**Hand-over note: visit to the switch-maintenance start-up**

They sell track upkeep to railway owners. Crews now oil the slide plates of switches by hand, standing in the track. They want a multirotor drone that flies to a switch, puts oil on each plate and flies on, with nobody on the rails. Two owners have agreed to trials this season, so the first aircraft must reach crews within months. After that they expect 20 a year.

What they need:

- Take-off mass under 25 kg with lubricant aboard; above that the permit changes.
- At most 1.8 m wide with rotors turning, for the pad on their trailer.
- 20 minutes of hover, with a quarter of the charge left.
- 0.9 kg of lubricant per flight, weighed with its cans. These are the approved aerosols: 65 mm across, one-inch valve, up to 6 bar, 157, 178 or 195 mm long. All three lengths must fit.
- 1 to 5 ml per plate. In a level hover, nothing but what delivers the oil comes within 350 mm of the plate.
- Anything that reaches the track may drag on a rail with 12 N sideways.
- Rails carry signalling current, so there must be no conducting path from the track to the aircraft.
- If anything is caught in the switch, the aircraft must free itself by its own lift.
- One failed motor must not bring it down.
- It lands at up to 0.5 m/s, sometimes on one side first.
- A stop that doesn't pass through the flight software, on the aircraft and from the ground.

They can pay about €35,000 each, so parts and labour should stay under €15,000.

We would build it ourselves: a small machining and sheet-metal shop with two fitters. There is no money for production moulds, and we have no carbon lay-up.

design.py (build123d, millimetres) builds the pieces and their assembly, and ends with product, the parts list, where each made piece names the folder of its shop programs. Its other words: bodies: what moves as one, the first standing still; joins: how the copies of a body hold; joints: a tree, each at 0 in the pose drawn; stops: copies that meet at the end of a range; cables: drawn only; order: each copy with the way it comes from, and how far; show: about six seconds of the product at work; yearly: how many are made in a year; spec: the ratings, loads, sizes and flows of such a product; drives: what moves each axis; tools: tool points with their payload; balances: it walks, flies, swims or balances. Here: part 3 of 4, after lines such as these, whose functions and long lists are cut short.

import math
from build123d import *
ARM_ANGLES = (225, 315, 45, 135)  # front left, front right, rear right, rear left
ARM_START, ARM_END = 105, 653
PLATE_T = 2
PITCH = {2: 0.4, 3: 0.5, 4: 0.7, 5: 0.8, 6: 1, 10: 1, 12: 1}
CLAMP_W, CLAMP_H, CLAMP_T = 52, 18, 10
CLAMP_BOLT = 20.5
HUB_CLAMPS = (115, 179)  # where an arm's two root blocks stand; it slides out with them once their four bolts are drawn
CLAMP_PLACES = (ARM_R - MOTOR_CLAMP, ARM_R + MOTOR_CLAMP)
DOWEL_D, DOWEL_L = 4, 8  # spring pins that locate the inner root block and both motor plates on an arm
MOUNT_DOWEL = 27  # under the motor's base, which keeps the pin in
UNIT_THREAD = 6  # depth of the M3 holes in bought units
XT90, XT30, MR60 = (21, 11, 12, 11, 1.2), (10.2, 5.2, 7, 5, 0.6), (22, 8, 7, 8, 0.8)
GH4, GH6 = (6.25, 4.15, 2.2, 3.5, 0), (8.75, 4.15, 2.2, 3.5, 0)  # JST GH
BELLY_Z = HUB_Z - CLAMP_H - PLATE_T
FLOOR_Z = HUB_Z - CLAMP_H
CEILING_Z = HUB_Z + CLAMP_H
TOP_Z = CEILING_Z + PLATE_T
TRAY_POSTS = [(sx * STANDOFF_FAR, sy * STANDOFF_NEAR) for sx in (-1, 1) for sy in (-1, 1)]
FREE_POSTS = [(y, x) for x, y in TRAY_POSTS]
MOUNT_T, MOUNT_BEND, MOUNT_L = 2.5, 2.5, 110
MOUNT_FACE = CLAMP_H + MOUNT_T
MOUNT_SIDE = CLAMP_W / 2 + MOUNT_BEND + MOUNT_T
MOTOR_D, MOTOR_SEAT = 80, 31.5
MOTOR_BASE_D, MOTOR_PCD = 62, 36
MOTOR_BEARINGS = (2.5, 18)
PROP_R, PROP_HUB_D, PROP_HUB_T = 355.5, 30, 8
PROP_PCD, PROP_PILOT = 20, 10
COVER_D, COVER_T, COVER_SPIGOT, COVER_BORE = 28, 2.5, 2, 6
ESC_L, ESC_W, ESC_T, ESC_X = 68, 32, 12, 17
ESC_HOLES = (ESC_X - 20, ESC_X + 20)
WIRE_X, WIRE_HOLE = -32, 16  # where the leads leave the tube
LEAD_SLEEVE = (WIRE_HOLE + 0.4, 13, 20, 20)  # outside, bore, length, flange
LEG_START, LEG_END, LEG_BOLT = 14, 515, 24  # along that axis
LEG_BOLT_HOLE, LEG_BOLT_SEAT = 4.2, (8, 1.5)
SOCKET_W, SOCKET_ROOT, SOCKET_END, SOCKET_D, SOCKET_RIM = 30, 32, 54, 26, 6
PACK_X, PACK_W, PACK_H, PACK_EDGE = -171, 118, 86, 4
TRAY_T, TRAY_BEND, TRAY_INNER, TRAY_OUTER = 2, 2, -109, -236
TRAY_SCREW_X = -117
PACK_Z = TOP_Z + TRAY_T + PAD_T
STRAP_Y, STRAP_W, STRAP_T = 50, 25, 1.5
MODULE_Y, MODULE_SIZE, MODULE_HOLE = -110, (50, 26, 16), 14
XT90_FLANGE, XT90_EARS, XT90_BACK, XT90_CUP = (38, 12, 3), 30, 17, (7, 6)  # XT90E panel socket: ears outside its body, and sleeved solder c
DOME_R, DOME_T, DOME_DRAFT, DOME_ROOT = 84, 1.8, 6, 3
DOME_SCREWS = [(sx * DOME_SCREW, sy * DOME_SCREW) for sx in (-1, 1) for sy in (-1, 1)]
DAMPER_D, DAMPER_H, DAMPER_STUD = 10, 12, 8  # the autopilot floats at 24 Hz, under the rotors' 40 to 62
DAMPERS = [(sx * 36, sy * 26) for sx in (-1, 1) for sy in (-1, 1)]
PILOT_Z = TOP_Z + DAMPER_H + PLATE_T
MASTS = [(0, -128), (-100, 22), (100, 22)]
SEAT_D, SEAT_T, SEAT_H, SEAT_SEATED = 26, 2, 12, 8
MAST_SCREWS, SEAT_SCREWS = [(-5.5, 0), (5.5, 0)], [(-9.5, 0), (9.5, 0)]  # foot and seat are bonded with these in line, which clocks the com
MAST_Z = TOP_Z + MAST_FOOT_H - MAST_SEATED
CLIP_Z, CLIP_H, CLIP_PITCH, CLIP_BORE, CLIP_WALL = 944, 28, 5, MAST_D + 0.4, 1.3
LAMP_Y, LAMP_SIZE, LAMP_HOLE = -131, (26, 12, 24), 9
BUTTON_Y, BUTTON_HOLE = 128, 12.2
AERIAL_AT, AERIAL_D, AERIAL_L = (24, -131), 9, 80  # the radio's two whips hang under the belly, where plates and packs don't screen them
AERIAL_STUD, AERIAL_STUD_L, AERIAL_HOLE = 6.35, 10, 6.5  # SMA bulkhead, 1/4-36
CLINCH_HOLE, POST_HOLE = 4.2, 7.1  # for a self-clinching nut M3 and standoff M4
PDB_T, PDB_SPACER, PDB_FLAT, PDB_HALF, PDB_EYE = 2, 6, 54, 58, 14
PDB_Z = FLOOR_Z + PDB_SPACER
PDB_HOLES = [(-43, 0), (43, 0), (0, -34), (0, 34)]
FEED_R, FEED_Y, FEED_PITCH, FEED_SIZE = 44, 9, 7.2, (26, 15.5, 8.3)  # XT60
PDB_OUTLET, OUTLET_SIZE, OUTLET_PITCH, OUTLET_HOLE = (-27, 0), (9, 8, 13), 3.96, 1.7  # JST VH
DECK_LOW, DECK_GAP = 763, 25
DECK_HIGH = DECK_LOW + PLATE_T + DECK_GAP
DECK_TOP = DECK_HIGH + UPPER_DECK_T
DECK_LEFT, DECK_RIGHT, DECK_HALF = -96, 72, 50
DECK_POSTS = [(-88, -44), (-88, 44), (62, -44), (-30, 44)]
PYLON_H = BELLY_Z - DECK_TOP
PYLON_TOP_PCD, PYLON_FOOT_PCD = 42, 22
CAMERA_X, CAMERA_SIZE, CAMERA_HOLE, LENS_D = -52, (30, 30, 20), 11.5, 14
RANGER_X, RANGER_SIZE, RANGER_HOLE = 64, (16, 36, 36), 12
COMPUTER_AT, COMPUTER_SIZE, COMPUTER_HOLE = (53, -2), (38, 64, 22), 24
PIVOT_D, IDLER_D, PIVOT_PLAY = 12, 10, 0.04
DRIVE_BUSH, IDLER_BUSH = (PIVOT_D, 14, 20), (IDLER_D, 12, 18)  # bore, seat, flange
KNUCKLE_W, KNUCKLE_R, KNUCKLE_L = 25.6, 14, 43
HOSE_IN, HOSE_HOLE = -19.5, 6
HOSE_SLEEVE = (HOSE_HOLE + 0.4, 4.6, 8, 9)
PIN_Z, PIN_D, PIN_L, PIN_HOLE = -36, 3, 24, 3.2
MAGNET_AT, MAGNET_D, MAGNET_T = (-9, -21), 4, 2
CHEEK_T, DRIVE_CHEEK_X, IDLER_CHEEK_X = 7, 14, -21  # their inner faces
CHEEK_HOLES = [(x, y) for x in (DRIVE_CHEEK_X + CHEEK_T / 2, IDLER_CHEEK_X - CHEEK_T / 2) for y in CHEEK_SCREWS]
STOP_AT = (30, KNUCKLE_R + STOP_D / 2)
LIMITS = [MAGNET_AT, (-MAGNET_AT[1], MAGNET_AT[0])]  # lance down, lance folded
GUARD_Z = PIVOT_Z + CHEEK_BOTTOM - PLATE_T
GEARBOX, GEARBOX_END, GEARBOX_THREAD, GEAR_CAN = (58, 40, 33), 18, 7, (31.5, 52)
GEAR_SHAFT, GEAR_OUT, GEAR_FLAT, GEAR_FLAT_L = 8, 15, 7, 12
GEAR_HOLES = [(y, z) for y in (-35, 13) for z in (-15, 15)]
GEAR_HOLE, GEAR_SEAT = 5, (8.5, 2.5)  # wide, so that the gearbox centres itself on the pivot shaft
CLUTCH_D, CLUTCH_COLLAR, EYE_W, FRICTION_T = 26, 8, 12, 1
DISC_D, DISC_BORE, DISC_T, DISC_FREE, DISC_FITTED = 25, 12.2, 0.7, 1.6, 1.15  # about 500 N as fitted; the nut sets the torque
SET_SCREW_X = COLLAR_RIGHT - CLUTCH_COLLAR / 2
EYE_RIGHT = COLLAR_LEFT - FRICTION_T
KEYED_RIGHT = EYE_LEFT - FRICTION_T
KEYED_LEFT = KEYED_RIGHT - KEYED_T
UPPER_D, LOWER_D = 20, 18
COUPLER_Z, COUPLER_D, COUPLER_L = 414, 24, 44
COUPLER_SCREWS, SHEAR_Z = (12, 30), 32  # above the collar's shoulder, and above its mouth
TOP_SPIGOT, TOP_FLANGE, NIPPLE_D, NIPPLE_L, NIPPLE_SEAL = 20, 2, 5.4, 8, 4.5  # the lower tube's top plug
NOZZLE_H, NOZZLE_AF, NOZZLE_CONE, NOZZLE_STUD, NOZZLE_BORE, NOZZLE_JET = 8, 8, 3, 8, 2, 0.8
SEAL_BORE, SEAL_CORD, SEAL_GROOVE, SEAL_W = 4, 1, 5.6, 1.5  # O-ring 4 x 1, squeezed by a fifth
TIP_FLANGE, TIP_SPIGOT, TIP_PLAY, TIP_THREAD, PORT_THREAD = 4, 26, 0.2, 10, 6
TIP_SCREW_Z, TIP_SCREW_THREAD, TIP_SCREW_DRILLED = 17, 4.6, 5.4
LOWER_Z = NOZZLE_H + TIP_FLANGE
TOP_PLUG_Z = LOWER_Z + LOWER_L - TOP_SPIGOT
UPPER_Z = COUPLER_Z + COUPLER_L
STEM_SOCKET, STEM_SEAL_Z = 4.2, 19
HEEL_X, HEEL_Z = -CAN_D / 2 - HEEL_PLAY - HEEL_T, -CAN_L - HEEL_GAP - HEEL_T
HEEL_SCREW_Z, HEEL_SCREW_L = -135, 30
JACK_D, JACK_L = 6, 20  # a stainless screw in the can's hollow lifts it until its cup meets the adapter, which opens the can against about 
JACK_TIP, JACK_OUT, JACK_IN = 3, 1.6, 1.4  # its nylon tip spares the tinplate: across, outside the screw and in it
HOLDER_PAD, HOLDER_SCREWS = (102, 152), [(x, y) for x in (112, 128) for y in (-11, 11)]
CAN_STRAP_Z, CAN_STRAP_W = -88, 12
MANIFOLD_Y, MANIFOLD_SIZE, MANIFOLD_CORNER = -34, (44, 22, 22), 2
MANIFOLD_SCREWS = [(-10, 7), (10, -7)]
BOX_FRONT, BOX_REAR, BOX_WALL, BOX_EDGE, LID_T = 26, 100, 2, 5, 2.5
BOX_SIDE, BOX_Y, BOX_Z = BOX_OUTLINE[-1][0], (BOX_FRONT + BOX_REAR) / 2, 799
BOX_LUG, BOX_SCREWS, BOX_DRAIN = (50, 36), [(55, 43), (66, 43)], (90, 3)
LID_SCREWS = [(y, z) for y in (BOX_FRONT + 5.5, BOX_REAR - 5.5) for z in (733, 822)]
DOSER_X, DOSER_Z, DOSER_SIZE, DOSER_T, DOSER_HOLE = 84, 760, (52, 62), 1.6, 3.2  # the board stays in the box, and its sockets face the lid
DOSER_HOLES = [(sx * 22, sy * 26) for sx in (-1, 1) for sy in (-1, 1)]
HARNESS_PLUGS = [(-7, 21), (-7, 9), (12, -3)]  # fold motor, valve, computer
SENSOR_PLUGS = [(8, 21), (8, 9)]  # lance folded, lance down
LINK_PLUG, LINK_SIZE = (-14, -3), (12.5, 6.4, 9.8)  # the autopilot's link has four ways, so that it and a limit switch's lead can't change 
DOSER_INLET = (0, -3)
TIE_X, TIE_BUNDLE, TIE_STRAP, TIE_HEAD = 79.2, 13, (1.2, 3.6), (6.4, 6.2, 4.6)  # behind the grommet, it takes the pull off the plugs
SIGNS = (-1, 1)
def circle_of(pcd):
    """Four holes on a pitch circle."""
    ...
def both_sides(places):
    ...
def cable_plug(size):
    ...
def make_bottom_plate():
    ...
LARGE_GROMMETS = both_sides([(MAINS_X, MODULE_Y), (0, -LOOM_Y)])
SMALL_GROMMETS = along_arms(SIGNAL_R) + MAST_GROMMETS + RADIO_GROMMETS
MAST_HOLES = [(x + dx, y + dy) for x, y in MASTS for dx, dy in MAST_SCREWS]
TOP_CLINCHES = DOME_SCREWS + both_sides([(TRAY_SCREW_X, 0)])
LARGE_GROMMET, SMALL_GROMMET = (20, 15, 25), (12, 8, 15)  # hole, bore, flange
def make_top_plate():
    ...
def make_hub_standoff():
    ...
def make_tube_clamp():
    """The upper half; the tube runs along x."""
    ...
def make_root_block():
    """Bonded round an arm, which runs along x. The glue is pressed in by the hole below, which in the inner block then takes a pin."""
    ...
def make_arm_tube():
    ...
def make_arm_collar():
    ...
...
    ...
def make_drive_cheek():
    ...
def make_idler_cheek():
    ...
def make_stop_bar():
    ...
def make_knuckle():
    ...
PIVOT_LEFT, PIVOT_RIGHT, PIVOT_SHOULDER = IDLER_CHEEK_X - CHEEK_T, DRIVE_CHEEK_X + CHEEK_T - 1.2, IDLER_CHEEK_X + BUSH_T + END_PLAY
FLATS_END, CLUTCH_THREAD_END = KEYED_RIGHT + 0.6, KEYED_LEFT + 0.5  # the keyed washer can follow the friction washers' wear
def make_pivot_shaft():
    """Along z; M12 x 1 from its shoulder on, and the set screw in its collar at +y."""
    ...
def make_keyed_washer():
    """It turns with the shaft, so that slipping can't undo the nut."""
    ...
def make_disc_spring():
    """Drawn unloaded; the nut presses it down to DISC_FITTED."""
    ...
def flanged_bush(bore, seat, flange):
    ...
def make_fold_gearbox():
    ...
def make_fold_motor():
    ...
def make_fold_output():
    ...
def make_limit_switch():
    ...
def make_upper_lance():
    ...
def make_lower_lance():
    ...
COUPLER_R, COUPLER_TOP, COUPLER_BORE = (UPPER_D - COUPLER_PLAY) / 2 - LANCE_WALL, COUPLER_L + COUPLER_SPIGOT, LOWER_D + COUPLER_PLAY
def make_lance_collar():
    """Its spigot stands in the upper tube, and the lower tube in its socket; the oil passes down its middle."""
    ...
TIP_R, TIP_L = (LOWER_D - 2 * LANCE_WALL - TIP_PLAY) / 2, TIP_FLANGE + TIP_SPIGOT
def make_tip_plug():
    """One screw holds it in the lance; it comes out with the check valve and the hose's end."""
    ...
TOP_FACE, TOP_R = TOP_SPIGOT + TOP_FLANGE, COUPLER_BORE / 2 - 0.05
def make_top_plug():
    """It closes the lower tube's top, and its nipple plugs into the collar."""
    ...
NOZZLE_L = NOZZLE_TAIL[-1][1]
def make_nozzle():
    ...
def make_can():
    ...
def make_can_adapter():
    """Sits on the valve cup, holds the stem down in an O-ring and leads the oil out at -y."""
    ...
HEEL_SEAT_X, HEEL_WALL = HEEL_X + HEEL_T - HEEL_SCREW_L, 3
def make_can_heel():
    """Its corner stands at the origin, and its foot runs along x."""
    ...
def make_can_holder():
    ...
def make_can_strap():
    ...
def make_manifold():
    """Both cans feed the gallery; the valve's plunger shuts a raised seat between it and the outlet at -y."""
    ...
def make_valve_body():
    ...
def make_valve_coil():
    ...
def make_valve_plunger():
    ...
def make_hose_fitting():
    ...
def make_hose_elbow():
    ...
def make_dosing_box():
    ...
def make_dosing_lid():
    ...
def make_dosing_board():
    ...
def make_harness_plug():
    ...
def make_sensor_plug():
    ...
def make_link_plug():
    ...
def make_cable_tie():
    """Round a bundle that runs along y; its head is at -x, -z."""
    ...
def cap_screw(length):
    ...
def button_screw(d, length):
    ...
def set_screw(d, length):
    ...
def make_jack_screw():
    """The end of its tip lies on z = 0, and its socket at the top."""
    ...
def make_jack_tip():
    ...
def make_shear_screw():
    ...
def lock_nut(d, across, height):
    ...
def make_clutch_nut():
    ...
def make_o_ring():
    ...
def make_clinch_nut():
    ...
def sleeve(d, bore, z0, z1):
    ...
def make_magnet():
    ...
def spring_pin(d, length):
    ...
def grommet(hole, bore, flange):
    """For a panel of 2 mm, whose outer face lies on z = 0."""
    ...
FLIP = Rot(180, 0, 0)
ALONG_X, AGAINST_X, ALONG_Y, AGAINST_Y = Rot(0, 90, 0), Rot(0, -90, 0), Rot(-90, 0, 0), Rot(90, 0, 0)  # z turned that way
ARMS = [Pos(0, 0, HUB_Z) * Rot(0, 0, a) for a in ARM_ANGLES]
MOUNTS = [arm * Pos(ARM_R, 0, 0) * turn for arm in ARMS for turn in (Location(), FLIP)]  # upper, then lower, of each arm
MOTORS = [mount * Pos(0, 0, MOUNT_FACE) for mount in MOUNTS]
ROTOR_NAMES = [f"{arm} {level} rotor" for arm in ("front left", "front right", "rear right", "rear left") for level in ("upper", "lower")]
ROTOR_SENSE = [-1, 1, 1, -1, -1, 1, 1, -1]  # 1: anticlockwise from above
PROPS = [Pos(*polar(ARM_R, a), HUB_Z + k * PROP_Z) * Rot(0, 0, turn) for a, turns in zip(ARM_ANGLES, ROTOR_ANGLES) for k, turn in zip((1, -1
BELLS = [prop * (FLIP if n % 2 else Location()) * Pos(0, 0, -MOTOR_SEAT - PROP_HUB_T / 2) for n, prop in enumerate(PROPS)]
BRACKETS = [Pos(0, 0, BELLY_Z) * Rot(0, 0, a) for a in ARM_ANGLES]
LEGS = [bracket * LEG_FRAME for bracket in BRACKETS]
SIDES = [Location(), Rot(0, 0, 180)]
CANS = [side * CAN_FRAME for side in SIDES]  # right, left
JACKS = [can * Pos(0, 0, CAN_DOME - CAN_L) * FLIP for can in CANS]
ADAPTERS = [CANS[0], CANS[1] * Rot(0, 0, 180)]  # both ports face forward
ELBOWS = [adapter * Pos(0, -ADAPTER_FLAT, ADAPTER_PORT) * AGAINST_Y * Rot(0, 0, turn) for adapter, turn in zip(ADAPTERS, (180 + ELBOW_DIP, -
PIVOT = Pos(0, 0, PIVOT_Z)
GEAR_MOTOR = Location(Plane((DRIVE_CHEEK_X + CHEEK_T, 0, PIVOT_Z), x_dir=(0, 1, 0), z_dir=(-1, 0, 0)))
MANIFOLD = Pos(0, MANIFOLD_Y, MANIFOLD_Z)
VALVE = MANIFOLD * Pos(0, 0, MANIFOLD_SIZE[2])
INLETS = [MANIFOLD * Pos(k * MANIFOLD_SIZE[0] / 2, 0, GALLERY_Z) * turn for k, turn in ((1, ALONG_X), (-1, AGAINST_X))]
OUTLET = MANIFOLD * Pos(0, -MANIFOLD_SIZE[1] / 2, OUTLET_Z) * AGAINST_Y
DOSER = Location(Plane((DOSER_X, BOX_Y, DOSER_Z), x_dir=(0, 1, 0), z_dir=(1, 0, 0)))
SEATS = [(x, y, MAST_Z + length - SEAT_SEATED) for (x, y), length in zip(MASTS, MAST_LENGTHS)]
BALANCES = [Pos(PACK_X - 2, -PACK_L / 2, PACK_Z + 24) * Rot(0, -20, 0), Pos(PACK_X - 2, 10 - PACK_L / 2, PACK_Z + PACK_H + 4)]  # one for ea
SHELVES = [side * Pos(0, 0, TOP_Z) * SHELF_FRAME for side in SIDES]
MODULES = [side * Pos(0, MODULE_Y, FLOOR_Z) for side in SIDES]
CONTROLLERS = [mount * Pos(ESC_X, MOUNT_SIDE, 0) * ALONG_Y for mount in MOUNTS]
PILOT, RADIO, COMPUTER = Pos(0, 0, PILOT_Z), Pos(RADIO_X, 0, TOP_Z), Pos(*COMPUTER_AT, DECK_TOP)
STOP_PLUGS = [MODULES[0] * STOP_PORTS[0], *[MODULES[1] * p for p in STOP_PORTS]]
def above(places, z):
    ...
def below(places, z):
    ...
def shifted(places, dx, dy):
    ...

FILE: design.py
if __name__ == "__main__":
    clamp, arm_tube, motor_plate, controller = make_tube_clamp(), make_arm_tube(), make_motor_plate(), make_speed_controller()
    base, stator, bearing, bell, magnets, retainer = make_motor_base(), make_motor_stator(), make_motor_bearing(), make_motor_bell(), make_motor_magnets(), make_motor_retainer()
    ccw, cw, cover, collar, arm_plug = make_ccw_propeller(), make_cw_propeller(), make_propeller_cover(), make_arm_collar(), make_arm_plug()
    root_block, lead_sleeve, heel = make_root_block(), rubber_sleeve(*LEAD_SLEEVE), make_can_heel()
    xt30, mr60, gh4, gh6, xt150, coax_plug = cable_plug(XT30), cable_plug(MR60), cable_plug(GH4), cable_plug(GH6), make_mains_plug(), make_coax_plug()
    payload_plug, harness_plug, sensor_plug, aerial, aerial_nut = make_payload_plug(), make_harness_plug(), make_sensor_plug(), make_aerial(), hex_nut(AERIAL_STUD, 8, 2)
    bracket, leg, foot, standoff = make_leg_bracket(), make_leg(), make_foot(), make_hub_standoff()
    tray, pad, battery, balance, strap = make_battery_tray(), make_battery_pad(), make_battery(), make_balance_plug(), make_battery_strap()
    socket, plug, module, feed = make_battery_socket(), make_battery_plug(), make_power_module(), make_feed_connector()
    mast_socket, side_mast, seat, antenna, clip = make_mast_socket(), make_side_mast(), make_antenna_seat(), make_antenna(), make_mast_clip()
    stud, gel, limit, friction, o_ring = make_damper_stud(), make_damper_gel(), make_limit_switch(), sleeve(CLUTCH_D, DISC_BORE, 0, FRICTION_T), make_o_ring()
    holder, can, adapter, can_strap, elbow, fitting = make_can_holder(), make_can(), make_can_adapter(), make_can_strap(), make_hose_elbow(), make_hose_fitting()
    nut, m3_nut, plain_nut = lock_nut(4, 7, 5), lock_nut(3, 5.5, 4), hex_nut(4, 7, 3.2)
    clinch, dowel, jack_screw, jack_tip = make_clinch_nut(), spring_pin(DOWEL_D, DOWEL_L), make_jack_screw(), make_jack_tip()
    large_grommet, small_grommet = grommet(*LARGE_GROMMET), grommet(*SMALL_GROMMET)
    m4_insert, m3_insert = sleeve(5, 4, -8, 0), sleeve(4, 3, -4, 0)
    board_post, deck_post = sleeve(POST_HOLE, 4, 0, PLATE_T + PDB_SPACER), sleeve(6, 3, 0, DECK_GAP)
    m3x5, m3x6, m3x8, m3x10, m3x12, m3x16 = (button_screw(3, n) for n in (5, 6, 8, 10, 12, 16))
    m4x8, m4x10, m4x12 = (button_screw(4, n) for n in (8, 10, 12))
    m4x30, m4x35, m4x50 = (cap_screw(n) for n in (HEEL_SCREW_L, 35, 50))

    assembly = Compound(children=[
        Pos(0, 0, BELLY_Z) * make_bottom_plate(),  # Bottom plate-1
        Pos(0, 0, CEILING_Z) * make_top_plate(),  # Top plate-1
        *[p * standoff for p in above(TRAY_POSTS + FREE_POSTS, FLOOR_Z)],  # Hub standoff
        *[p * m4x10 for p in below(TRAY_POSTS + FREE_POSTS, BELLY_Z) + above(FREE_POSTS, TOP_Z)],  # Standoff screw
        *[arm * Pos(s, 0, 0) * turn * clamp for arm in ARMS for s in CLAMP_PLACES for turn in (FLIP, Location())],  # Tube clamp
        *[arm * Pos(s, 0, 0) * root_block for arm in ARMS for s in HUB_CLAMPS],  # Root block
        *[p * dowel for p in [arm * Pos(HUB_CLAMPS[0], 0, DOWEL_L / 2 - CLAMP_H) for arm in ARMS] + [mount * Pos(MOUNT_DOWEL, 0, MOUNT_FACE - DOWEL_L / 2) for mount in MOUNTS]],  # Arm dowel
        *[arm * Pos(s, k * CLAMP_BOLT, CLAMP_H + PLATE_T) * m4x50 for arm in ARMS for s in HUB_CLAMPS for k in SIGNS],  # Hub bolt
        *[arm * arm_tube for arm in ARMS[:2]],  # Front arm
        *[arm * arm_tube for arm in ARMS[2:]],  # Rear arm
        *[arm * Pos(HUB_CLAMPS[1] + CLAMP_T / 2, 0, 0) * ALONG_X * collar for arm in ARMS],  # Arm collar
        *[arm * Pos(ARM_END, 0, 0) * ALONG_X * arm_plug for arm in ARMS],  # Arm plug
        *[p * motor_plate for p in MOUNTS],  # Motor plate
        *[arm * Pos(s, k * CLAMP_BOLT, MOUNT_FACE) * m4x50 for arm in ARMS for s in CLAMP_PLACES for k in SIGNS],  # Mount bolt
        *[arm * Pos(s, k * CLAMP_BOLT, -MOUNT_FACE) * FLIP * nut for arm in ARMS for s in CLAMP_PLACES for k in SIGNS],  # Mount nut
        *[p * base for p in MOTORS],  # Motor base
        *[p * stator for p in MOTORS],  # Motor stator
        *[p * Pos(0, 0, z) * bearing for p in MOTORS for z in MOTOR_BEARINGS],  # Motor bearing
        *[p * bell for p in BELLS],  # Motor bell
        *[p * magnets for p in BELLS],  # Motor magnets
        *[p * retainer for p in BELLS],  # Motor retainer
        *[p * q * m4x8 for p in MOUNTS for q in below(circle_of(MOTOR_PCD), CLAMP_H)],  # Motor screw
        *[p * controller for p in CONTROLLERS],  # Speed controller
        *[p * ESC_PORTS[0][1] * xt30 for p in CONTROLLERS],  # Supply plug
        *[p * ESC_PORTS[1][1] * gh4 for p in CONTROLLERS],  # Signal plug
        *[p * ESC_PORTS[2][1] * mr60 for p in CONTROLLERS],  # Phase plug
        *[p * Pos(x, MOUNT_SIDE - MOUNT_T, 0) * AGAINST_Y * m3x8 for p in MOUNTS for x in ESC_HOLES],  # Controller screw
        *[p * Pos(WIRE_X, MOUNT_SIDE, 0) * ALONG_Y * lead_sleeve for p in MOUNTS],  # Lead sleeve
        *[p * ccw for p, sense in zip(PROPS, ROTOR_SENSE) if sense > 0],  # CCW propeller
        *[p * cw for p, sense in zip(PROPS, ROTOR_SENSE) if sense < 0],  # CW propeller
        *[p * Pos(0, 0, MOTOR_SEAT + PROP_HUB_T) * cover for p in BELLS],  # Propeller cover
        *[p * q * m3x16 for p in BELLS for q in above(circle_of(PROP_PCD), MOTOR_SEAT + PROP_HUB_T + COVER_T)],  # Propeller screw
        *[p * bracket for p in BRACKETS],  # Leg bracket
        *[p * Pos(0, 0, LEG_START) * leg for p in LEGS],  # Leg
        *[p * Pos(0, 0, LEG_END) * foot for p in LEGS],  # Foot
        *[p * Pos(0, SOCKET_W / 2 - LEG_BOLT_SEAT[1], LEG_BOLT) * ALONG_Y * m4x35 for p in LEGS],  # Leg bolt
        *[p * Pos(0, -SOCKET_W / 2, LEG_BOLT) * AGAINST_Y * nut for p in LEGS],  # Leg nut
        *[p * Pos(0, 0, TOP_Z) * tray for p in SIDES],  # Battery tray
        *[p * m4x12 for p in above(TRAY_POSTS, TOP_Z + TRAY_T)],  # Tray screw
        *[p * Pos(TRAY_SCREW_X, 0, TOP_Z + TRAY_T) * m3x6 for p in SIDES],  # Inner tray screw
        *[p * Pos(0, 0, TOP_Z + TRAY_T) * pad for p in SIDES],  # Battery pad
        *[p * Pos(PACK_X, 0, PACK_Z) * battery for p in SIDES],  # Battery
        *[p * q * balance for p in SIDES for q in BALANCES],  # Balance plug
        *[p * Pos(0, k * STRAP_Y, TOP_Z) * strap for p in SIDES for k in SIGNS],  # Battery strap
        *[p * socket for p in SHELVES],  # Battery socket
        *[p * Pos(0, 0, XT90_FLANGE[2]) * plug for p in SHELVES],  # Battery plug
        *[p * q * m3x10 for p in SHELVES for q in above(XT90_SCREWS, XT90_FLANGE[2])],  # Socket screw
        *[p * q * m3_nut for p in SHELVES for q in below(XT90_SCREWS, -TRAY_T)],  # Socket nut
        *[p * module for p in MODULES],  # Power module
        *[p * q * xt150 for p in MODULES for q in MODULE_PORTS],  # Mains plug
        *[p * gh4 for p in STOP_PLUGS],  # Stop plug
        *[p * aerial for p in below(both_sides([AERIAL_AT]), BELLY_Z)],  # Aerial
        *[p * aerial_nut for p in above(both_sides([AERIAL_AT]), FLOOR_Z)],  # Aerial nut
        Pos(0, LAMP_Y, FLOOR_Z) * make_status_lamp(),  # Status lamp-1
        *[p * m3x6 for p in below(both_sides(shifted(MODULE_HOLES, 0, MODULE_Y)) + shifted(LAMP_HOLES, 0, LAMP_Y), BELLY_Z)],  # Belly screw
        Pos(0, 0, PDB_Z) * make_distribution_board(),  # Distribution board-1
        *[Rot(0, 0, a) * Pos(FEED_R, k * FEED_Y, PDB_Z + PDB_T) * feed for a in ARM_ANGLES for k in (1, -1)],  # Feed connector
        *[p * payload_plug for p in (Pos(*PDB_OUTLET, PDB_Z + PDB_T), DOSER * Pos(*DOSER_INLET, DOSER_T))],  # Payload plug
        *[p * board_post for p in above(PDB_HOLES, BELLY_Z)],  # Board standoff
        *[p * m4x8 for p in above(PDB_HOLES, PDB_Z + PDB_T)],  # Board screw
        *[p * clinch for p in below(TOP_CLINCHES, CEILING_Z)],  # Clinch nut
        *[p * large_grommet for p in above(LARGE_GROMMETS, TOP_Z) + [Pos(DECK_RIGHT, BOX_Y, BOX_Z) * AGAINST_X]],  # Large grommet
        *[p * small_grommet for p in above(SMALL_GROMMETS, TOP_Z)],  # Small grommet
        Pos(0, 0, TOP_Z) * make_dome(),  # Dome-1
        *[p * m3x6 for p in above(DOME_SCREWS, TOP_Z + DOME_T)],  # Dome screw
        *[p * stud for p in above(DAMPERS, TOP_Z) + below(DAMPERS, TOP_Z + DAMPER_H)],  # Damper stud
        *[p * gel for p in above(DAMPERS, TOP_Z)],  # Damper gel
        *[p * plain_nut for p in below(DAMPERS, CEILING_Z) + above(DAMPERS, PILOT_Z)],  # Damper nut
        Pos(0, 0, PILOT_Z - PLATE_T) * make_autopilot_tray(),  # Autopilot tray-1
        PILOT * make_autopilot(),  # Autopilot-1
        *[PILOT * p * gh4 for p in PILOT_PORTS],  # Autopilot plug
        *[PILOT * p * gh6 for p in POWER_PORTS],  # Module plug
        *[p * m3x6 for p in below(PILOT_HOLES, PILOT_Z - PLATE_T)],  # Autopilot screw
        RADIO * make_radio(),  # Radio-1
        *[RADIO * p * coax_plug for p in COAX_PORTS],  # Coax plug
        Pos(0, BUTTON_Y, TOP_Z) * make_arming_button(),  # Arming button-1
        Pos(0, BUTTON_Y, TOP_Z) * make_button_nut(),  # Button nut-1
        *[p * mast_socket for p in above(MASTS, TOP_Z)],  # Mast socket
        *[p * m3x6 for p in below(MAST_HOLES, CEILING_Z)],  # Mast screw
        Pos(*MASTS[0], MAST_Z) * make_front_mast(),  # Front mast-1
        *[p * side_mast for p in above(MASTS[1:], MAST_Z)],  # Side mast
        *[p * clip for p in above(MASTS, CLIP_Z)],  # Mast clip
        *[Pos(p) * seat for p in SEATS],  # Antenna seat
        *[Pos(p) * Pos(0, 0, SEAT_H) * antenna for p in SEATS],  # Antenna
        *[Pos(p) * q * m3x6 for p in SEATS for q in below(SEAT_SCREWS, SEAT_H - SEAT_T)],  # Antenna screw
        Pos(0, 0, BELLY_Z - PYLON_H) * make_pylon(),  # Pylon-1
        *[p * m4x10 for p in below(circle_of(PYLON_FOOT_PCD), DECK_HIGH) + above(circle_of(PYLON_TOP_PCD), FLOOR_Z)],  # Pylon screw
        Pos(0, 0, DECK_HIGH) * make_upper_deck(),  # Upper deck-1
        Pos(0, 0, DECK_LOW) * make_lower_deck(),  # Lower deck-1
        *[p * deck_post for p in above(DECK_POSTS, DECK_LOW + PLATE_T)],  # Deck standoff
        *[p * m3x8 for p in below(DECK_POSTS, DECK_LOW) + above(DECK_POSTS, DECK_TOP)],  # Deck screw
        Pos(CAMERA_X, 0, DECK_LOW + PLATE_T) * make_camera(),  # Camera-1
        Pos(RANGER_X, 0, DECK_LOW) * FLIP * make_rangefinder(),  # Rangefinder-1
        COMPUTER * make_computer(),  # Computer-1
        *[COMPUTER * p * gh4 for p in (CAMERA_PORT, RANGER_PORT)],  # Computer plug
        *[p * m3x6 for p in below(shifted(CAMERA_HOLES, CAMERA_X, 0), DECK_LOW) + above(shifted(RANGER_HOLES, RANGER_X, 0), DECK_LOW + PLATE_T)],  # Sensor screw

        *[p * m3x8 for p in below(shifted(COMPUTER_HOLES, *COMPUTER_AT), DECK_HIGH)],  # Computer screw
        PIVOT * make_drive_cheek(),  # Drive cheek-1
        PIVOT * make_idler_cheek(),  # Idler cheek-1
        Pos(0, 0, GUARD_Z) * make_guard(),  # Guard-1
        *[p * m3x8 for p in above(CHEEK_HOLES, DECK_LOW + PLATE_T) + below(CHEEK_HOLES, GUARD_Z)],  # Cheek screw
        PIVOT * Pos(DRIVE_CHEEK_X, 0, 0) * AGAINST_X * flanged_bush(*DRIVE_BUSH),  # Drive bush-1
        PIVOT * Pos(IDLER_CHEEK_X, 0, 0) * ALONG_X * flanged_bush(*IDLER_BUSH),  # Idler bush-1
        PIVOT * Pos(IDLER_CHEEK_X, *STOP_AT) * ALONG_X * make_stop_bar(),  # Stop bar-1
        *[PIVOT * Pos(x, *STOP_AT) * turn * m3x12 for x, turn in ((DRIVE_CHEEK_X + CHEEK_T, ALONG_X), (PIVOT_LEFT, AGAINST_X))],  # Stop screw
        *[PIVOT * Pos(IDLER_CHEEK_X, y, z) * ALONG_X * limit for y, z in LIMITS],  # Limit switch
        *[PIVOT * Pos(PIVOT_LEFT, y, z) * AGAINST_X * m3x12 for y, z in LIMITS],  # Switch screw
        GEAR_MOTOR * make_fold_gearbox(),  # Fold gearbox-1
        GEAR_MOTOR * make_fold_motor(),  # Fold motor-1
        GEAR_MOTOR * make_fold_output(),  # Fold output-1
        *[PIVOT * Pos(DRIVE_CHEEK_X + GEAR_SEAT[1], y, z) * AGAINST_X * m4x10 for y, z in GEAR_HOLES],  # Gearbox screw
        PIVOT * ALONG_X * make_pivot_shaft(),  # Pivot shaft-1
        PIVOT * make_knuckle(),  # Knuckle-1
        *[PIVOT * Pos(x, 0, 0) * ALONG_X * friction for x in (EYE_RIGHT, KEYED_RIGHT)],  # Friction washer
        PIVOT * Pos(KEYED_LEFT, 0, 0) * ALONG_X * make_keyed_washer(),  # Keyed washer-1
        PIVOT * Pos(KEYED_LEFT, 0, 0) * AGAINST_X * make_disc_spring(),  # Disc spring-1
        PIVOT * Pos(KEYED_LEFT - DISC_FITTED, 0, 0) * AGAINST_X * make_clutch_nut(),  # Clutch nut-1
        PIVOT * Pos(SET_SCREW_X, GEAR_FLAT - GEAR_SHAFT / 2 + 10, 0) * ALONG_Y * set_screw(4, 10),  # Set screw-1
        PIVOT * Pos(-KNUCKLE_W / 2, *MAGNET_AT) * ALONG_X * make_magnet(),  # Magnet-1
        PIVOT * Pos(0, -KNUCKLE_R, HOSE_IN) * AGAINST_Y * rubber_sleeve(*HOSE_SLEEVE),  # Hose sleeve-1
        PIVOT * Pos(0, 0, PIN_Z) * ALONG_X * spring_pin(PIN_D, PIN_L),  # Spring pin-1
        Pos(0, 0, UPPER_Z) * make_upper_lance(),  # Upper lance-1
        Pos(0, 0, COUPLER_Z) * make_lance_collar(),  # Lance collar-1
        *[Pos(0, UPPER_D / 2, UPPER_Z + z) * ALONG_Y * m3x5 for z in COUPLER_SCREWS],  # Collar screw
        Pos(0, COUPLER_D / 2, COUPLER_Z + SHEAR_Z) * ALONG_Y * make_shear_screw(),  # Shear screw-1
        Pos(0, 0, TOP_PLUG_Z) * make_top_plug(),  # Top plug-1
        *[p * fitting for p in (Pos(0, 0, COUPLER_Z + COUPLER_TOP), Pos(0, 0, TOP_PLUG_Z) * FLIP)],  # Collar fitting
        Pos(0, 0, LOWER_Z) * make_lower_lance(),  # Lower lance-1
        Pos(0, 0, NOZZLE_H) * make_tip_plug(),  # Tip plug-1
        Pos(0, LOWER_D / 2, NOZZLE_H + TIP_SCREW_Z) * ALONG_Y * m3x5,  # Tip screw-1
        Pos(0, 0, NOZZLE_H + TIP_L) * fitting,  # Tip check valve-1
        make_nozzle(),  # Nozzle-1
        MANIFOLD * make_manifold(),  # Manifold-1
        *[p * m3x6 for p in below(shifted(MANIFOLD_SCREWS, 0, MANIFOLD_Y), DECK_LOW)],  # Manifold screw
        VALVE * make_valve_body(),  # Valve body-1
        VALVE * make_valve_coil(),  # Valve coil-1
        VALVE * make_valve_plunger(),  # Valve plunger-1
        *[p * fitting for p in INLETS],  # Inlet check valve
        OUTLET * fitting,  # Outlet fitting-1
        *[p * holder for p in CANS],  # Can holder
        *[p * m4_insert for p in above(both_sides(HOLDER_SCREWS), BELLY_Z)],  # Holder insert
        *[p * m4x10 for p in above(both_sides(HOLDER_SCREWS), FLOOR_Z)],  # Holder screw
        *[p * can for p in CANS],  # Can
        *[p * adapter for p in ADAPTERS],  # Can adapter
        *[p * o_ring for p in [q * Pos(0, 0, STEM_SEAL_Z) for q in CANS] + [Pos(0, 0, NOZZLE_H + SEAL_W / 2), Pos(0, 0, TOP_PLUG_Z + TOP_FACE + NIPPLE_SEAL)]],  # O-ring
        *[p * Pos(HEEL_X, 0, HEEL_Z) * heel for p in CANS],  # Can heel
        *[p * Pos(HEEL_SEAT_X, 0, HEEL_SCREW_Z) * AGAINST_X * m4x30 for p in CANS],  # Heel screw
        *[p * jack_screw for p in JACKS],  # Jack screw
        *[p * jack_tip for p in JACKS],  # Jack tip
        *[p * elbow for p in ELBOWS],  # Hose elbow
        *[p * Pos(0, 0, CAN_STRAP_Z) * can_strap for p in CANS],  # Can strap
        make_dosing_box(),  # Dosing box-1
        make_dosing_lid(),  # Dosing lid-1
        *[p * m3_insert for p in below(BOX_SCREWS, DECK_LOW + PLATE_T) + above(BOX_SCREWS, DECK_HIGH) + [Pos(BOX_SIDE, y, z) * ALONG_X for y, z in LID_SCREWS] + [DOSER * Pos(p) for p in DOSER_HOLES]],  # Box insert
        *[p * m3x6 for p in below(BOX_SCREWS, DECK_LOW) + above(BOX_SCREWS, DECK_TOP) + [Pos(BOX_SIDE + LID_T, y, z) * ALONG_X for y, z in LID_SCREWS] + [DOSER * p for p in above(DOSER_HOLES, DOSER_T)]],  # Box screw
        DOSER * make_dosing_board(),  # Dosing board-1
        *[DOSER * p * harness_plug for p in above(HARNESS_PLUGS, DOSER_T)],  # Harness plug
        *[DOSER * p * sensor_plug for p in above(SENSOR_PLUGS, DOSER_T)],  # Sensor plug
        DOSER * Pos(*LINK_PLUG, DOSER_T) * make_link_plug(),  # Link plug-1
        Pos(TIE_X, BOX_Y, BOX_Z) * Rot(0, 0, 90) * FLIP * make_cable_tie(),  # Cable tie-1
    ])

# Pieces

ALUMINIUM, SHEET_ALLOY, BLACK = "aluminium 6061-T6", "aluminium 5052-H32", "#24262b anodised"
MOTOR = "brushless outrunner motor 80 mm, 100 KV, 44.4 V, 750 W"
PACK = "lithium polymer pack 12S 44.4 V 16 Ah 15C with protection board, thermistor and balance plugs"
DAMPER = "silicone gel mount 10 x 12, two studs M4 x 8 on hexagons, 0.6 N/mm"
AERIAL = "whip aerial 2.4 GHz, 80 mm, with SMA bulkhead stud and nut"
GH_PLUG, PUSH_IN = "JST GH plug, {} ways, keyed and latching, 1 A", "push-in pneumatic fitting M5, 4 mm tube, straight, 10 bar"
BUTTON = "panel push button 12 mm, latching, flush, 2 A"
GEAR_UNIT = "self-locking worm gear motor 12 V 1.2 A, 10 rpm, 3.5 N m, 8 mm D shaft"
SOLENOID = "cartridge solenoid valve 2/2 normally closed, 12 V 4 W, 10 bar, FKM seat, M10 x 1 with sealing ring"
CHECK_VALVE = "push-in check valve M5 with sealing ring, 4 mm tube, FKM, 10 bar"
JACK = "stainless set screw with nylon tip and locking patch M6 x 20, socket 3"
STRONG_ALLOY, INSERTS = "aluminium 7075-T6", ", with brass inserts"


def thread(size, start, way, length, male=False, pitch=None):
    end = Vector(start) + Vector(way) * length
    return {"male": male, "d": size, "pitch": pitch or PITCH[size], "from": list(Vector(start)), "to": list(end)}


def tapped_below(places, size=3, depth=UNIT_THREAD):
    return [thread(size, (x, y, 0), (0, 0, 1), depth) for x, y in places]


def made(name, material=ALUMINIUM, finish=BLACK, **more):
    return {name: {"folder": name.lower().replace(" ", "_"), "material": material, "finish": finish, **more}}


def bought(name, sold_as, material, finish, grams, **more):
    return {name: {"bought": sold_as, "material": material, "finish": finish, "grams": grams, **more}}


def standard(sold_as, *names, finish="blackened steel"):
    return {name: {"bought": sold_as, "finish": finish} for name in names}


PORT = [thread(5, (0, 0, 0), (0, 0, -1), 4, True)]
PIECES = {
    **made("Bottom plate"), **made("Top plate"), **made("Hub standoff"), **made("Tube clamp"), **made("Root block"),
    **made("Front arm", finish="#cde27a paint", folder="arm_tube"), **made("Rear arm", finish="#ea6a3c paint", folder="arm_tube"),
    **made("Arm collar"), **made("Motor plate", SHEET_ALLOY), **made("Propeller cover"), **made("Leg bracket"), **made("Leg", STRONG_ALLOY),
    **made("Battery tray", SHEET_ALLOY), **made("Battery pad", "silicone", "black rubber"),
    **made("Distribution board", "FR4", "green plastic"), **made("Dosing board", "FR4", "green plastic"),
    **made("Dome", "PC", "#ee6a38 plastic"), **made("Autopilot tray"),
    **made("Mast socket"), **made("Front mast", STRONG_ALLOY), **made("Side mast", STRONG_ALLOY), **made("Mast clip", "PA12", "black plastic"), **made("Antenna seat"),
    **made("Pylon"), **made("Upper deck"), **made("Lower deck"), **made("Guard"), **made("Drive cheek"), **made("Idler cheek"), **made("Stop bar"),
    **made("Pivot shaft", "stainless steel 303", "stainless steel", threads=[thread(PIVOT_D, (0, 0, PIVOT_SHOULDER), (0, 0, 1), CLUTCH_THREAD_END - PIVOT_SHOULDER, True)]),
    **made("Keyed washer", "stainless steel 304", "stainless steel"), **made("Knuckle"), **made("Upper lance"), **made("Lance collar"), **made("Top plug"),
    **made("Lower lance", "phenolic laminate", "black plastic"),
    **made("Tip plug", threads=[thread(5, (0, 0, SEAL_W), (0, 0, 1), TIP_THREAD - SEAL_W)]),
    **made("Nozzle", "brass C360", "brass", threads=[thread(5, (0, 0, NOZZLE_L), (0, 0, -1), NOZZLE_L - NOZZLE_H - SEAL_W, True)]),
    **made("Manifold"), **made("Can holder", "PA12", "#1c1e22 plastic"), **made("Can heel"), **made("Can adapter"),
    **made("Dosing box", "PA12", "#1c1e22 plastic"), **made("Dosing lid", "PA12", "#1c1e22 plastic"),

    **bought("Motor base", MOTOR, "aluminium", BLACK, 32, threads=tapped_below(circle_of(MOTOR_PCD), 4, 6.5)),
    **bought("Motor stator", MOTOR, "copper", "copper", 112),
    **bought("Motor bearing", MOTOR, "steel", "steel", 6),
    **bought("Motor bell", MOTOR, "aluminium", BLACK, 56, threads=[thread(3, (x, y, MOTOR_SEAT), (0, 0, -1), 6.5) for x, y in circle_of(PROP_PCD)]),
    **bought("Motor magnets", MOTOR, "neodymium", "nickel", 38),
    **bought("Motor retainer", MOTOR, "steel", "steel", 0.8),
    **bought("Speed controller", "brushless speed controller 12S 50 V, 60 A, 100 A peak, potted, with XT30, GH and MR60 sockets", "aluminium", "#e4e7ea paint", 70,
             threads=tapped_below([(x - ESC_X, 0) for x in ESC_HOLES], 3, 6.5)),
    **bought("Supply plug", "XT30U plug, keyed, 20 A, 40 A peak", "PA6", "#e3b52b plastic", 1),
    **bought("Phase plug", "MR60 plug, 3 ways, keyed, 30 A, 60 A peak", "PA6", "black plastic", 4),
    **bought("Signal plug", GH_PLUG.format(4), "PA6", "white plastic", 0.2),
    **bought("CCW propeller", "carbon propeller 28 x 9.2 inch, anticlockwise", "carbon fibre", "#26282c plastic", 105),
    **bought("CW propeller", "carbon propeller 28 x 9.2 inch, clockwise", "carbon fibre", "#26282c plastic", 105),
    **bought("Arm plug", "tube end plug or cap, plug for tube dia. 30 x 1-2.5", "polyethylene", "black plastic", 3.9),
    **bought("Lead sleeve", "rubber cable sleeve for a 16 mm hole, bore 13, 20 long", "rubber", "black rubber", 2, flexible=True),
    **bought("Hose sleeve", "rubber cable sleeve for a 6 mm hole, bore 4.6, 8 long", "rubber", "black rubber", 0.2, flexible=True),
    **bought("Foot", "rubber ferrule for 22 mm tube", "rubber", "black rubber", 8),
    **bought("Battery", PACK, "lithium polymer", "#1b1d22 plastic", 4000), **bought("Balance plug", PACK, "PA6", "white plastic", 1),
    **bought("Battery strap", "hook-and-loop strap 25 x 600", "fabric", "black fabric", 12, flexible=True),
    **bought("Can strap", "hook-and-loop strap 12 x 350", "fabric", "black fabric", 4, flexible=True),
    **bought("Battery socket", "XT90E panel socket with two ears, keyed, 90 A, 120 A peak", "PA6", "#e3b52b plastic", 9),
    **bought("Battery plug", "XT90 anti-spark plug, keyed, 90 A, 120 A peak", "PA6", "#e3b52b plastic", 9),
    **bought("Power module", "power module 60 V 100 A with fuse, current sensor, solid-state main switch, 5 V 3 A regulator and separate 5 V 0.5 A regulator for its stop sockets", "aluminium", BLACK, 45, threads=tapped_below(MODULE_HOLES)),
    **bought("Mains plug", "XT150 plug, one pole in a nylon shroud, for 8 AWG, 120 A", "PA6", "black plastic", 4),
    **bought("Stop plug", GH_PLUG.format(4), "PA6", "white plastic", 0.2), **bought("Computer plug", GH_PLUG.format(4), "PA6", "white plastic", 0.2),
    **bought("Coax plug", "MMCX snap-in plug, straight", "brass", "brass", 0.4),
    **bought("Status lamp", "LED status lamp 5 V 1 W" + INSERTS, "PC", "white plastic", 9, threads=tapped_below(LAMP_HOLES)),
    **bought("Feed connector", "XT60 board socket with plug, keyed, 60 A", "PA6", "#e3b52b plastic", 7),
    **bought("Payload plug", "JST VH header with plug, 2 ways, keyed, 10 A", "PA6", "white plastic", 1.2),
    **bought("Harness plug", "JST XA header with plug, 2 ways, keyed and latching, 3 A", "PA6", "white plastic", 0.5),
    **bought("Sensor plug", "JST XA header with plug, 3 ways, keyed and latching, 3 A", "PA6", "white plastic", 0.7),
    **bought("Link plug", "JST XA header with plug, 4 ways, keyed and latching, 3 A", "PA6", "white plastic", 0.9),
    **bought("Cable tie", "cable tie 3.6 x 140, nylon, 180 N", "PA66", "black plastic", 0.7, flexible=True),
    **bought("Deck standoff", "aluminium round spacer M3 x 25, threaded, outside 6", "aluminium", BLACK, 1.51, threads=tapped_below([(0, 0)], 3, DECK_GAP)),
    **bought("Large grommet", "rubber grommet for a 20 mm hole, 20 x 15, 2 mm panel", "rubber", "black rubber", 1.8, flexible=True),
    **bought("Small grommet", "rubber grommet for a 12 mm hole, 12 x 8, 2 mm panel", "rubber", "black rubber", 0.95, flexible=True),
    **bought("Damper stud", DAMPER, "zinc steel", "zinc steel", 1.5, threads=[thread(4, (0, 0, 0), (0, 0, -1), DAMPER_STUD, True)]),
    **bought("Damper gel", DAMPER, "silicone", "black rubber", 0.7, flexible=True),
    **bought("Autopilot", "autopilot 5 V 3 W with three inertial units and eight motor outputs", "aluminium", BLACK, 75, threads=tapped_below(PILOT_HOLES)),
    **bought("Autopilot plug", GH_PLUG.format(4), "PA6", "white plastic", 0.2), **bought("Module plug", GH_PLUG.format(6), "PA6", "white plastic", 0.3),
    **bought("Radio", "telemetry and control radio 2.4 GHz, 5 V 1 W, with two aerial ports, a stop contact and two 5 V inputs joined by diodes", "ABS", "black plastic", 18),
    **bought("Aerial", AERIAL, "ABS", "black plastic", 7, threads=[thread(AERIAL_STUD, (0, 0, 0), (0, 0, -1), AERIAL_STUD_L, True, 0.706)]),
    **bought("Aerial nut", AERIAL, "brass", "nickel", 0.4, threads=[thread(AERIAL_STUD, (0, 0, 0), (0, 0, 1), 2, pitch=0.706)]),
    **bought("Arming button", BUTTON, "stainless steel 304", "stainless steel", 5.8, threads=[thread(12, (0, 0, 0), (0, 0, -1), 12, True, 0.75)]),
    **bought("Button nut", BUTTON, "nickel brass", "nickel", 1.1, threads=[thread(12, (0, 0, -PLATE_T), (0, 0, -1), 3, pitch=0.75)]),
    **bought("Antenna", "satellite receiver with patch antenna and compass, CAN, 5 V 0.5 W" + INSERTS, "ABS", "#c89a8c plastic", 24, threads=tapped_below(SEAT_SCREWS)),
    **bought("Camera", "machine vision camera 5 V 2 W", "aluminium", BLACK, 36, threads=tapped_below(CAMERA_HOLES)),
    **bought("Rangefinder", "laser rangefinder 5 V 1 W" + INSERTS, "ABS", "black plastic", 22, threads=tapped_below(RANGER_HOLES)),
    **bought("Computer", "embedded vision computer 12 V 8 W with heat sink", "aluminium", BLACK, 85, threads=tapped_below(COMPUTER_HOLES)),
    **bought("Drive bush", "flanged polymer bush 12 x 14 x 7, flange 20", "PA6", "#55585c plastic", 0.6),
    **bought("Idler bush", "flanged plain bush 10 x 12 x 7, flange 18, plastic", "PA6", "#55585c plastic", 0.56),
    **bought("Friction washer", "friction washer 12.2 x 26 x 1, resin-bonded lining", "phenolic laminate", "#6b4a32 plastic", 0.7),
    **bought("Disc spring", "disc spring DIN 2093 C, 25 x 12.2 x 0.7, 600 N", "stainless spring steel 301", "stainless steel", 2.05, flexible=True),
    **bought("Limit switch", "Hall limit switch 3.3 V, open drain" + INSERTS, "PA6", "black plastic", 1.5, threads=tapped_below([(0, 0)])),
    **bought("Fold gearbox", GEAR_UNIT, "zinc alloy", "#3a3d42 paint", 230, threads=[thread(4, (x, y, 0), (0, 0, -1), GEARBOX_THREAD) for x, y in GEAR_HOLES]),
    **bought("Fold motor", GEAR_UNIT, "nickel steel", "#3a3d42 paint", 160), **bought("Fold output", GEAR_UNIT, "steel", "steel", 18.7),
    **bought("Spring pin", "slotted spring pin ISO 8752 3 x 24, heavy duty, 6.32 kN", "spring steel", "blackened steel", 0.8, flexible=True),
    **bought("Arm dowel", "slotted spring pin ISO 8752 4 x 8, heavy duty", "spring steel", "blackened steel", 0.47, flexible=True),
    **bought("O-ring", "ORING 4x1", "rubber FKM", "black rubber", 0.02),
    **bought("Valve body", SOLENOID, "stainless steel 304", "stainless steel", 16, threads=[thread(10, (0, 0, 0), (0, 0, -1), 5, True)]),
    **bought("Valve coil", SOLENOID, "copper", "#3f7fc4 plastic", 38), **bought("Valve plunger", SOLENOID, "stainless steel 430", "stainless steel", 5.6),
    **bought("Inlet check valve", CHECK_VALVE + ", with strainer", "brass", "nickel", 8, threads=PORT),
    **bought("Tip check valve", CHECK_VALVE, "brass", "nickel", 8, threads=PORT),
    **bought("Outlet fitting", PUSH_IN, "brass", "nickel", 7.7, threads=PORT), **bought("Collar fitting", PUSH_IN, "brass", "nickel", 7.7, threads=PORT),
    **bought("Shear screw", "nylon socket screw M2 x 8", "PA66", "black plastic", 0.05, threads=[thread(2, (0, 0, 0), (0, 0, -1), 8, True)]),
    **bought("Jack screw", JACK, "stainless steel 304", "stainless steel", 3, threads=[thread(JACK_D, (0, 0, JACK_OUT), (0, 0, 1), JACK_L - JACK_OUT, True)]),
    **bought("Jack tip", JACK, "PA66", "white plastic", 0.024),
    **bought("Hose elbow", "push-in elbow M5, 4 mm tube, swivelling, 10 bar", "brass", "black plastic", 5.2, threads=PORT),
    **bought("Can", "aerosol can of switch lubricant, 450 ml, 65 x 178, one-inch valve", "tinplate", "#e8d65c paint", 450),

    # Screws in tapped holes and plain nuts are set with medium threadlocker; those that touch plastics have a nylon patch instead
    **standard("ISO4762 M4x50", "Hub bolt", "Mount bolt"), **standard("ISO4762 M4x35", "Leg bolt"), **standard("ISO4762 M4x30", "Heel screw"),
    **standard("ISO7380 M4x8", "Motor screw", "Board screw"), **standard("ISO7380 M4x10", "Standoff screw", "Pylon screw", "Holder screw", "Gearbox screw"),
    **standard("ISO7380 M4x12", "Tray screw"), **standard("ISO4026 M4x10", "Set screw"), **standard("ISO7380 M3x5", "Tip screw", "Collar screw"),
    **standard("ISO7380 M3x6", "Mast screw", "Antenna screw", "Belly screw", "Autopilot screw", "Sensor screw", "Manifold screw", "Box screw", "Inner tray screw", "Dome screw"),
    **standard("ISO7380 M3x8", "Controller screw", "Computer screw", "Deck screw", "Cheek screw"), **standard("ISO7380 M3x10", "Socket screw"),
    **standard("ISO7380 M3x12", "Switch screw", "Stop screw"), **standard("ISO7380 M3x16", "Propeller screw"),
    **standard("ISO10511 M4", "Mount nut", "Leg nut"), **standard("ISO10511 M3", "Socket nut"), **standard("ISO4032 M4", "Damper nut"),
    **standard("ISO4035 M12x1", "Clutch nut", finish="stainless steel"),
    **standard("CLINCH M3", "Clinch nut", finish="zinc steel"), **standard("STANDOFF M4x8", "Board standoff", finish="zinc steel"), **standard("MAGNET 4x2", "Magnet", finish="nickel"),
    **standard("INSERT M4x8", "Holder insert", finish="brass"), **standard("INSERT M3x4", "Box insert", finish="brass"),
}


def run(name, count, first=1):
    """The names of so many copies in a row."""
    return [f"{name}-{k}" for k in range(first, first + count)]


def lot(name, count, n):
    """The n-th lot of so many copies, from 0."""
    return run(name, count, count * n + 1)


def one(*names):
    return [f"{name}-1" for name in names]


def clamp_halves(arm, upper):
    return [f"Tube clamp-{4 * arm + 2 * place + upper + 1}" for place in (0, 1)]


ARM_NAMES = run("Front arm", 2) + run("Rear arm", 2)
MAST_NAMES = one("Front mast") + run("Side mast", 2)
DOSER_PLUGS = ["Payload plug-2", *run("Harness plug", 3), *run("Sensor plug", 2), "Link plug-1"]
PROP_NAMES = [f"{'CCW' if sense > 0 else 'CW'} propeller-{ROTOR_SENSE[:n + 1].count(sense)}" for n, sense in enumerate(ROTOR_SENSE)]
TURNING = [[f"{name}-{n + 1}" for name in ("Motor bell", "Motor magnets", "Motor retainer")] for n in range(8)]

BODIES = {
    "airframe": one("Bottom plate"),
    **{name: [*TURNING[n], PROP_NAMES[n], f"Propeller cover-{n + 1}", *lot("Propeller screw", 4, n)] for n, name in enumerate(ROTOR_NAMES)},
    # In a collision the knuckle slips on its shaft; in work they are one body
    "lance": one("Fold output", "Pivot shaft", "Set screw", "Keyed washer", "Disc spring", "Clutch nut", "Knuckle", "Magnet", "Spring pin", "Hose sleeve", "Upper lance", "Lance collar",
                 "Shear screw", "Top plug", "Lower lance", "Tip plug", "Tip screw", "Tip check valve", "Nozzle")
    + run("Friction washer", 2) + run("Collar screw", 2) + run("Collar fitting", 2) + run("O-ring", 2, 3),
    "plunger": one("Valve plunger"),
}


def joined(how, firsts, seconds):
    """Each of the first copies to its own second, or all to the same one."""
    return [[a, b, how] for a, b in zip(firsts, seconds * len(firsts) if len(seconds) == 1 else seconds)]


JOINS = [
    *joined("press", run("Arm dowel", 12), run("Root block", 8)[::2] + run("Motor plate", 8)),
    *[join for a, arm in enumerate(ARM_NAMES) for join in joined("glue", lot("Root block", 2, a), [arm])],
    *joined("glue", run("Arm collar", 4), ARM_NAMES), *joined("press", run("Foot", 4), run("Leg", 4)), *joined("press", run("Lead sleeve", 8), run("Motor plate", 8)),
    *joined("press", run("Arm plug", 4), ARM_NAMES),  # its ribs are larger than the bore and fold over; they are drawn as fitted
    # Plugs are held by their latches or sprung contacts
    *joined("press", run("Autopilot plug", len(PILOT_PORTS)) + run("Module plug", 2), one("Autopilot")), *joined("press", run("Battery plug", 2), run("Battery socket", 2)),
    *[join for name in ("Supply plug", "Signal plug", "Phase plug") for join in joined("press", run(name, 8), run("Speed controller", 8))],
    *[join for n in range(2) for join in joined("press", lot("Mains plug", 4, n), lot("Power module", 1, n))],
    *joined("press", run("Stop plug", 3), ["Power module-1", "Power module-2", "Power module-2"]),
    *joined("press", run("Coax plug", 2), one("Radio")), *joined("press", run("Computer plug", 2), one("Computer")),
    *joined("glue", run("Battery pad", 2), run("Battery tray", 2)),  # with silicone adhesive
    # The straps are open bands that close by hook and loop; they are drawn as tied rings
    *[[strap, f"{name}-{n + 1}", "tie"] for n in range(2) for strap in lot("Battery strap", 2, n) for name in ("Battery", "Battery tray")],
    *[[f"Can strap-{n}", f"{name}-{n}", "tie"] for n in (1, 2) for name in ("Can", "Can holder")],
    # Only the socket of each connector is soldered, and its plug comes off; the two are drawn as one piece
    *joined("solder", run("Feed connector", 8) + one("Payload plug"), one("Distribution board")),
    *joined("solder", DOSER_PLUGS, one("Dosing board")),
    *joined("press", run("Board standoff", 4), one("Bottom plate")), *joined("press", run("Clinch nut", 6), one("Top plate")),
    *joined("glue", one("Radio"), one("Top plate")),  # by double-sided tape
    *[join for name in ("Mast socket", "Mast clip", "Antenna seat") for join in joined("glue", run(name, 3), MAST_NAMES)],
    *joined("press", one("Drive bush", "Idler bush"), one("Drive cheek", "Idler cheek")),
    *joined("glue", one("Magnet", "Upper lance"), one("Knuckle")), *joined("press", one("Spring pin", "Hose sleeve"), one("Knuckle")),
    # The knurled inserts are melted in with an iron
    *[join for n in range(2) for join in joined("press", lot("Holder insert", 4, n), lot("Can holder", 1, n))],
    *joined("press", run("Box insert", 12), one("Dosing box")),
]


# Order of assembly. Each lead and hose is drawn in with its plugs on, the smaller end first, before the piece that covers it; they stand in no step

X, Y, Z = Vector(1, 0, 0), Vector(0, 1, 0), Vector(0, 0, 1)


def turned(place, way):
    """A direction of that place, in the product's frame."""
    return (place * Pos(way)).position - place.position


def put(copies, way=None, travel=30):
    copies = [copies] if isinstance(copies, str) else copies
    return {"put": copies, "from": list(way), "travel": travel} if way else {"put": copies}


def group(name, *steps):
    return {"group": name, "steps": list(steps)}


def plug_in(copy, place, travel=15):
    return put(copy, turned(place, Z), travel)


def power_unit(n):
    up, side = turned(MOUNTS[n], Z), turned(MOUNTS[n], Y)
    return group(f"power unit {n + 1}", put(f"Motor plate-{n + 1}"), put(f"Arm dowel-{n + 5}", up),
                 put([f"Motor base-{n + 1}", f"Motor stator-{n + 1}", *lot("Motor bearing", 2, n), *TURNING[n]], up), put(lot("Motor screw", 4, n), -up, 50),
                 put(f"Speed controller-{n + 1}", side), put(lot("Controller screw", 2, n), -side, 70), plug_in(f"Phase plug-{n + 1}", CONTROLLERS[n] * ESC_PORTS[2][1]))


def arm_tube_unit(a):
    out = turned(ARMS[a], X)
    return group(f"arm tube {a + 1}", put(ARM_NAMES[a]), put(f"Arm collar-{a + 1}", -out, 120), put(f"Root block-{2 * a + 2}", -out, 100), put(f"Root block-{2 * a + 1}", -out),
                 put(f"Arm dowel-{a + 1}", -Z), put(f"Arm plug-{a + 1}", out))


def arm_unit(a):
    """It is stacked upside down, on the upper power unit's four bolts."""
    ends = [step for n in (2 * a, 2 * a + 1) for step in (put(f"Lead sleeve-{n + 1}", turned(MOUNTS[n], Y)), plug_in(f"Signal plug-{n + 1}", CONTROLLERS[n] * ESC_PORTS[1][1]),
                                                          plug_in(f"Supply plug-{n + 1}", CONTROLLERS[n] * ESC_PORTS[0][1]))]
    return group(f"arm {a + 1}", put(f"@power unit {2 * a + 1}"), put(lot("Mount bolt", 4, a), Z, 90), put(clamp_halves(a, 1), -Z, 60), put(f"@arm tube {a + 1}", -Z, 60),
                 put(clamp_halves(a, 0), -Z), put(f"@power unit {2 * a + 2}", -Z, 80), put(lot("Mount nut", 4, a), -Z, 50), *ends)


def antenna_unit(n):
    return group(f"antenna {n + 1}", put(f"Antenna seat-{n + 1}"), put(f"Antenna-{n + 1}", Z), put(lot("Antenna screw", 2, n), -Z))


def mast_unit(n):
    return group(f"mast {n + 1}", put(f"Mast socket-{n + 1}"), put(MAST_NAMES[n], Z), put(f"Mast clip-{n + 1}", Z, 110), put(f"@antenna {n + 1}", Z))


def arm_steps(a):
    """An arm slides in between the closed plates, which bear it while its leg's bracket is bolted on."""
    out = turned(ARMS[a], X)
    return [put(f"@arm {a + 1}", out, 120), put(f"Leg bracket-{a + 1}", out, 90), put(lot("Hub bolt", 4, a), Z, 60)]


def leg_steps(a):
    down, side = turned(LEGS[a], Z), turned(LEGS[a], Y)
    return [put(f"Leg-{a + 1}", down, 60), put(f"Leg bolt-{a + 1}", side, 50), put(f"Leg nut-{a + 1}", -side), put(f"Foot-{a + 1}", down, 40)]


def tray_unit(n):
    up = turned(SHELVES[n], Z)
    return group(f"tray {n + 1}", put(f"Battery tray-{n + 1}"), put(f"Battery pad-{n + 1}", Z), put(f"Battery socket-{n + 1}", up, 40), put(lot("Socket screw", 2, n), up),
                 put(lot("Socket nut", 2, n), -up))


def holder_unit(n):
    out = turned(CANS[n], X)
    return group(f"holder {n + 1}", put(f"Can holder-{n + 1}"), put(lot("Holder insert", 4, n), Z), put(f"Can heel-{n + 1}", out, 40), put(f"Heel screw-{n + 1}", -out, 40))


def can_unit(n):
    return group(f"can {n + 1}", put(f"Can adapter-{n + 1}"), put(f"O-ring-{n + 1}", turned(CANS[n], -Z)), put(f"Hose elbow-{n + 1}", -Y), put(f"Can-{n + 1}", turned(CANS[n], -Z)))


ORDER = [
    *[unit(n) for unit, count in ((power_unit, 8), (arm_tube_unit, 4), (arm_unit, 4), (antenna_unit, 3), (mast_unit, 3), (tray_unit, 2), (can_unit, 2), (holder_unit, 2)) for n in range(count)],
    group("nozzle", put("Nozzle-1"), put("O-ring-3", Z)),
    group("top plug", put("Top plug-1"), put("O-ring-4", Z), put("Collar fitting-2", -Z)),
    group("lance", put("Tip plug-1"), put("Tip check valve-1", Z), put("@nozzle", -Z), put("Lower lance-1", Z, 60), put("Tip screw-1", Y), put("@top plug", Z, 50),
          put("Lance collar-1", Z, 60), put("Shear screw-1", Y), put("Collar fitting-1", Z), put("Upper lance-1", Z, 70), put(run("Collar screw", 2), Y),
          put("Knuckle-1", Z, 40), put("Spring pin-1", X, 40), put("Magnet-1", -X), put("Hose sleeve-1", -Y)),
    group("clutch", put("Pivot shaft-1"), put("Friction washer-1", -X, 40), put("@lance", -X, 50), put("Friction washer-2", -X), put("Keyed washer-1", -X), put("Disc spring-1", -X),
          put("Clutch nut-1", -X)),
    group("idler", put("Idler cheek-1"), put("Idler bush-1", X), put(run("Limit switch", 2), X), put(run("Switch screw", 2), -X)),
    group("manifold", put("Manifold-1"), put(one("Valve body", "Valve coil", "Valve plunger"), Z), put("Inlet check valve-1", X), put("Inlet check valve-2", -X), put("Outlet fitting-1", -Y)),
    group("lower deck", put("Lower deck-1"), put(["@manifold", "Camera-1", *run("Deck standoff", 4)], Z), put("Rangefinder-1", -Z),
          put(run("Manifold screw", 2) + run("Sensor screw", 2) + run("Deck screw", 4), -Z), put(run("Sensor screw", 2, 3), Z)),
    group("upper deck", put("Upper deck-1"), put(one("Pylon", "Computer"), Z), put(run("Pylon screw", 4) + run("Computer screw", 2), -Z)),
    group("dosing board", put("Dosing board-1"), put(DOSER_PLUGS, X)),
    group("dosing box", put("Dosing box-1"), put(run("Box insert", 2), -Z), put(run("Box insert", 2, 3), Z), put(run("Box insert", 8, 5), X, 40), put("Large grommet-5", -X),
          put("@dosing board", X, 50), put(run("Box screw", 4, 9), X, 40)),
    group("payload", put("Drive cheek-1"), put("Drive bush-1", -X), put(one("Fold gearbox", "Fold motor", "Fold output"), X), put(run("Gearbox screw", 4), -X),
          put("@clutch", -X, 60), put("Set screw-1", Y, 50), put("Stop bar-1", -X, 50), put("Stop screw-1", X, 50), put("@idler", -X), put("Stop screw-2", -X),
          put("Guard-1", -Y, 90), put(run("Cheek screw", 4, 5), -Z),
          put("@lower deck", Z, 60), put(run("Cheek screw", 4), Z, 60), put("@dosing box", X, 60), put(run("Box screw", 2), -Z, 80),
          put("@upper deck", Z, 50), put(run("Deck screw", 4, 5) + run("Box screw", 2, 3), Z, 70), plug_in("Computer plug-1", CAMERA_PORT), plug_in("Computer plug-2", RANGER_PORT)),
    group("distribution", put("Distribution board-1"), put(run("Feed connector", 8) + one("Payload plug"), Z)),
    group("autopilot", put("Autopilot tray-1"), put("Autopilot-1", Z), put(run("Autopilot screw", 2), -Z)),
    group("top plate", put("Top plate-1"), put(run("Clinch nut", 6), -Z), put(run("Large grommet", 4) + run("Small grommet", len(SMALL_GROMMETS)), Z, 6), put(one("Radio", "Arming button"), Z), put("Button nut-1", -Z),
          *[put([f"Damper stud-{n}", f"Damper gel-{n}", f"Damper stud-{n + 4}"], Z) for n in range(1, 5)], put(run("Damper nut", 4), -Z), put("@autopilot", Z), put(run("Damper nut", 4, 5), Z, 40),
          put([f"@mast {n + 1}" for n in range(3)], Z), put(run("Mast screw", 6), -Z)),

    put("Bottom plate-1"), put(run("Board standoff", 4), -Z), put(run("Hub standoff", 8) + run("Power module", 2) + one("Status lamp"), Z),
    put(run("Standoff screw", 8) + run("Belly screw", 6), -Z), put(["@holder 1", "@holder 2"], -Z), put(run("Holder screw", 8), Z, 50),
    put("@payload", -Z, 360), put(run("Pylon screw", 4, 5), Z, 50),
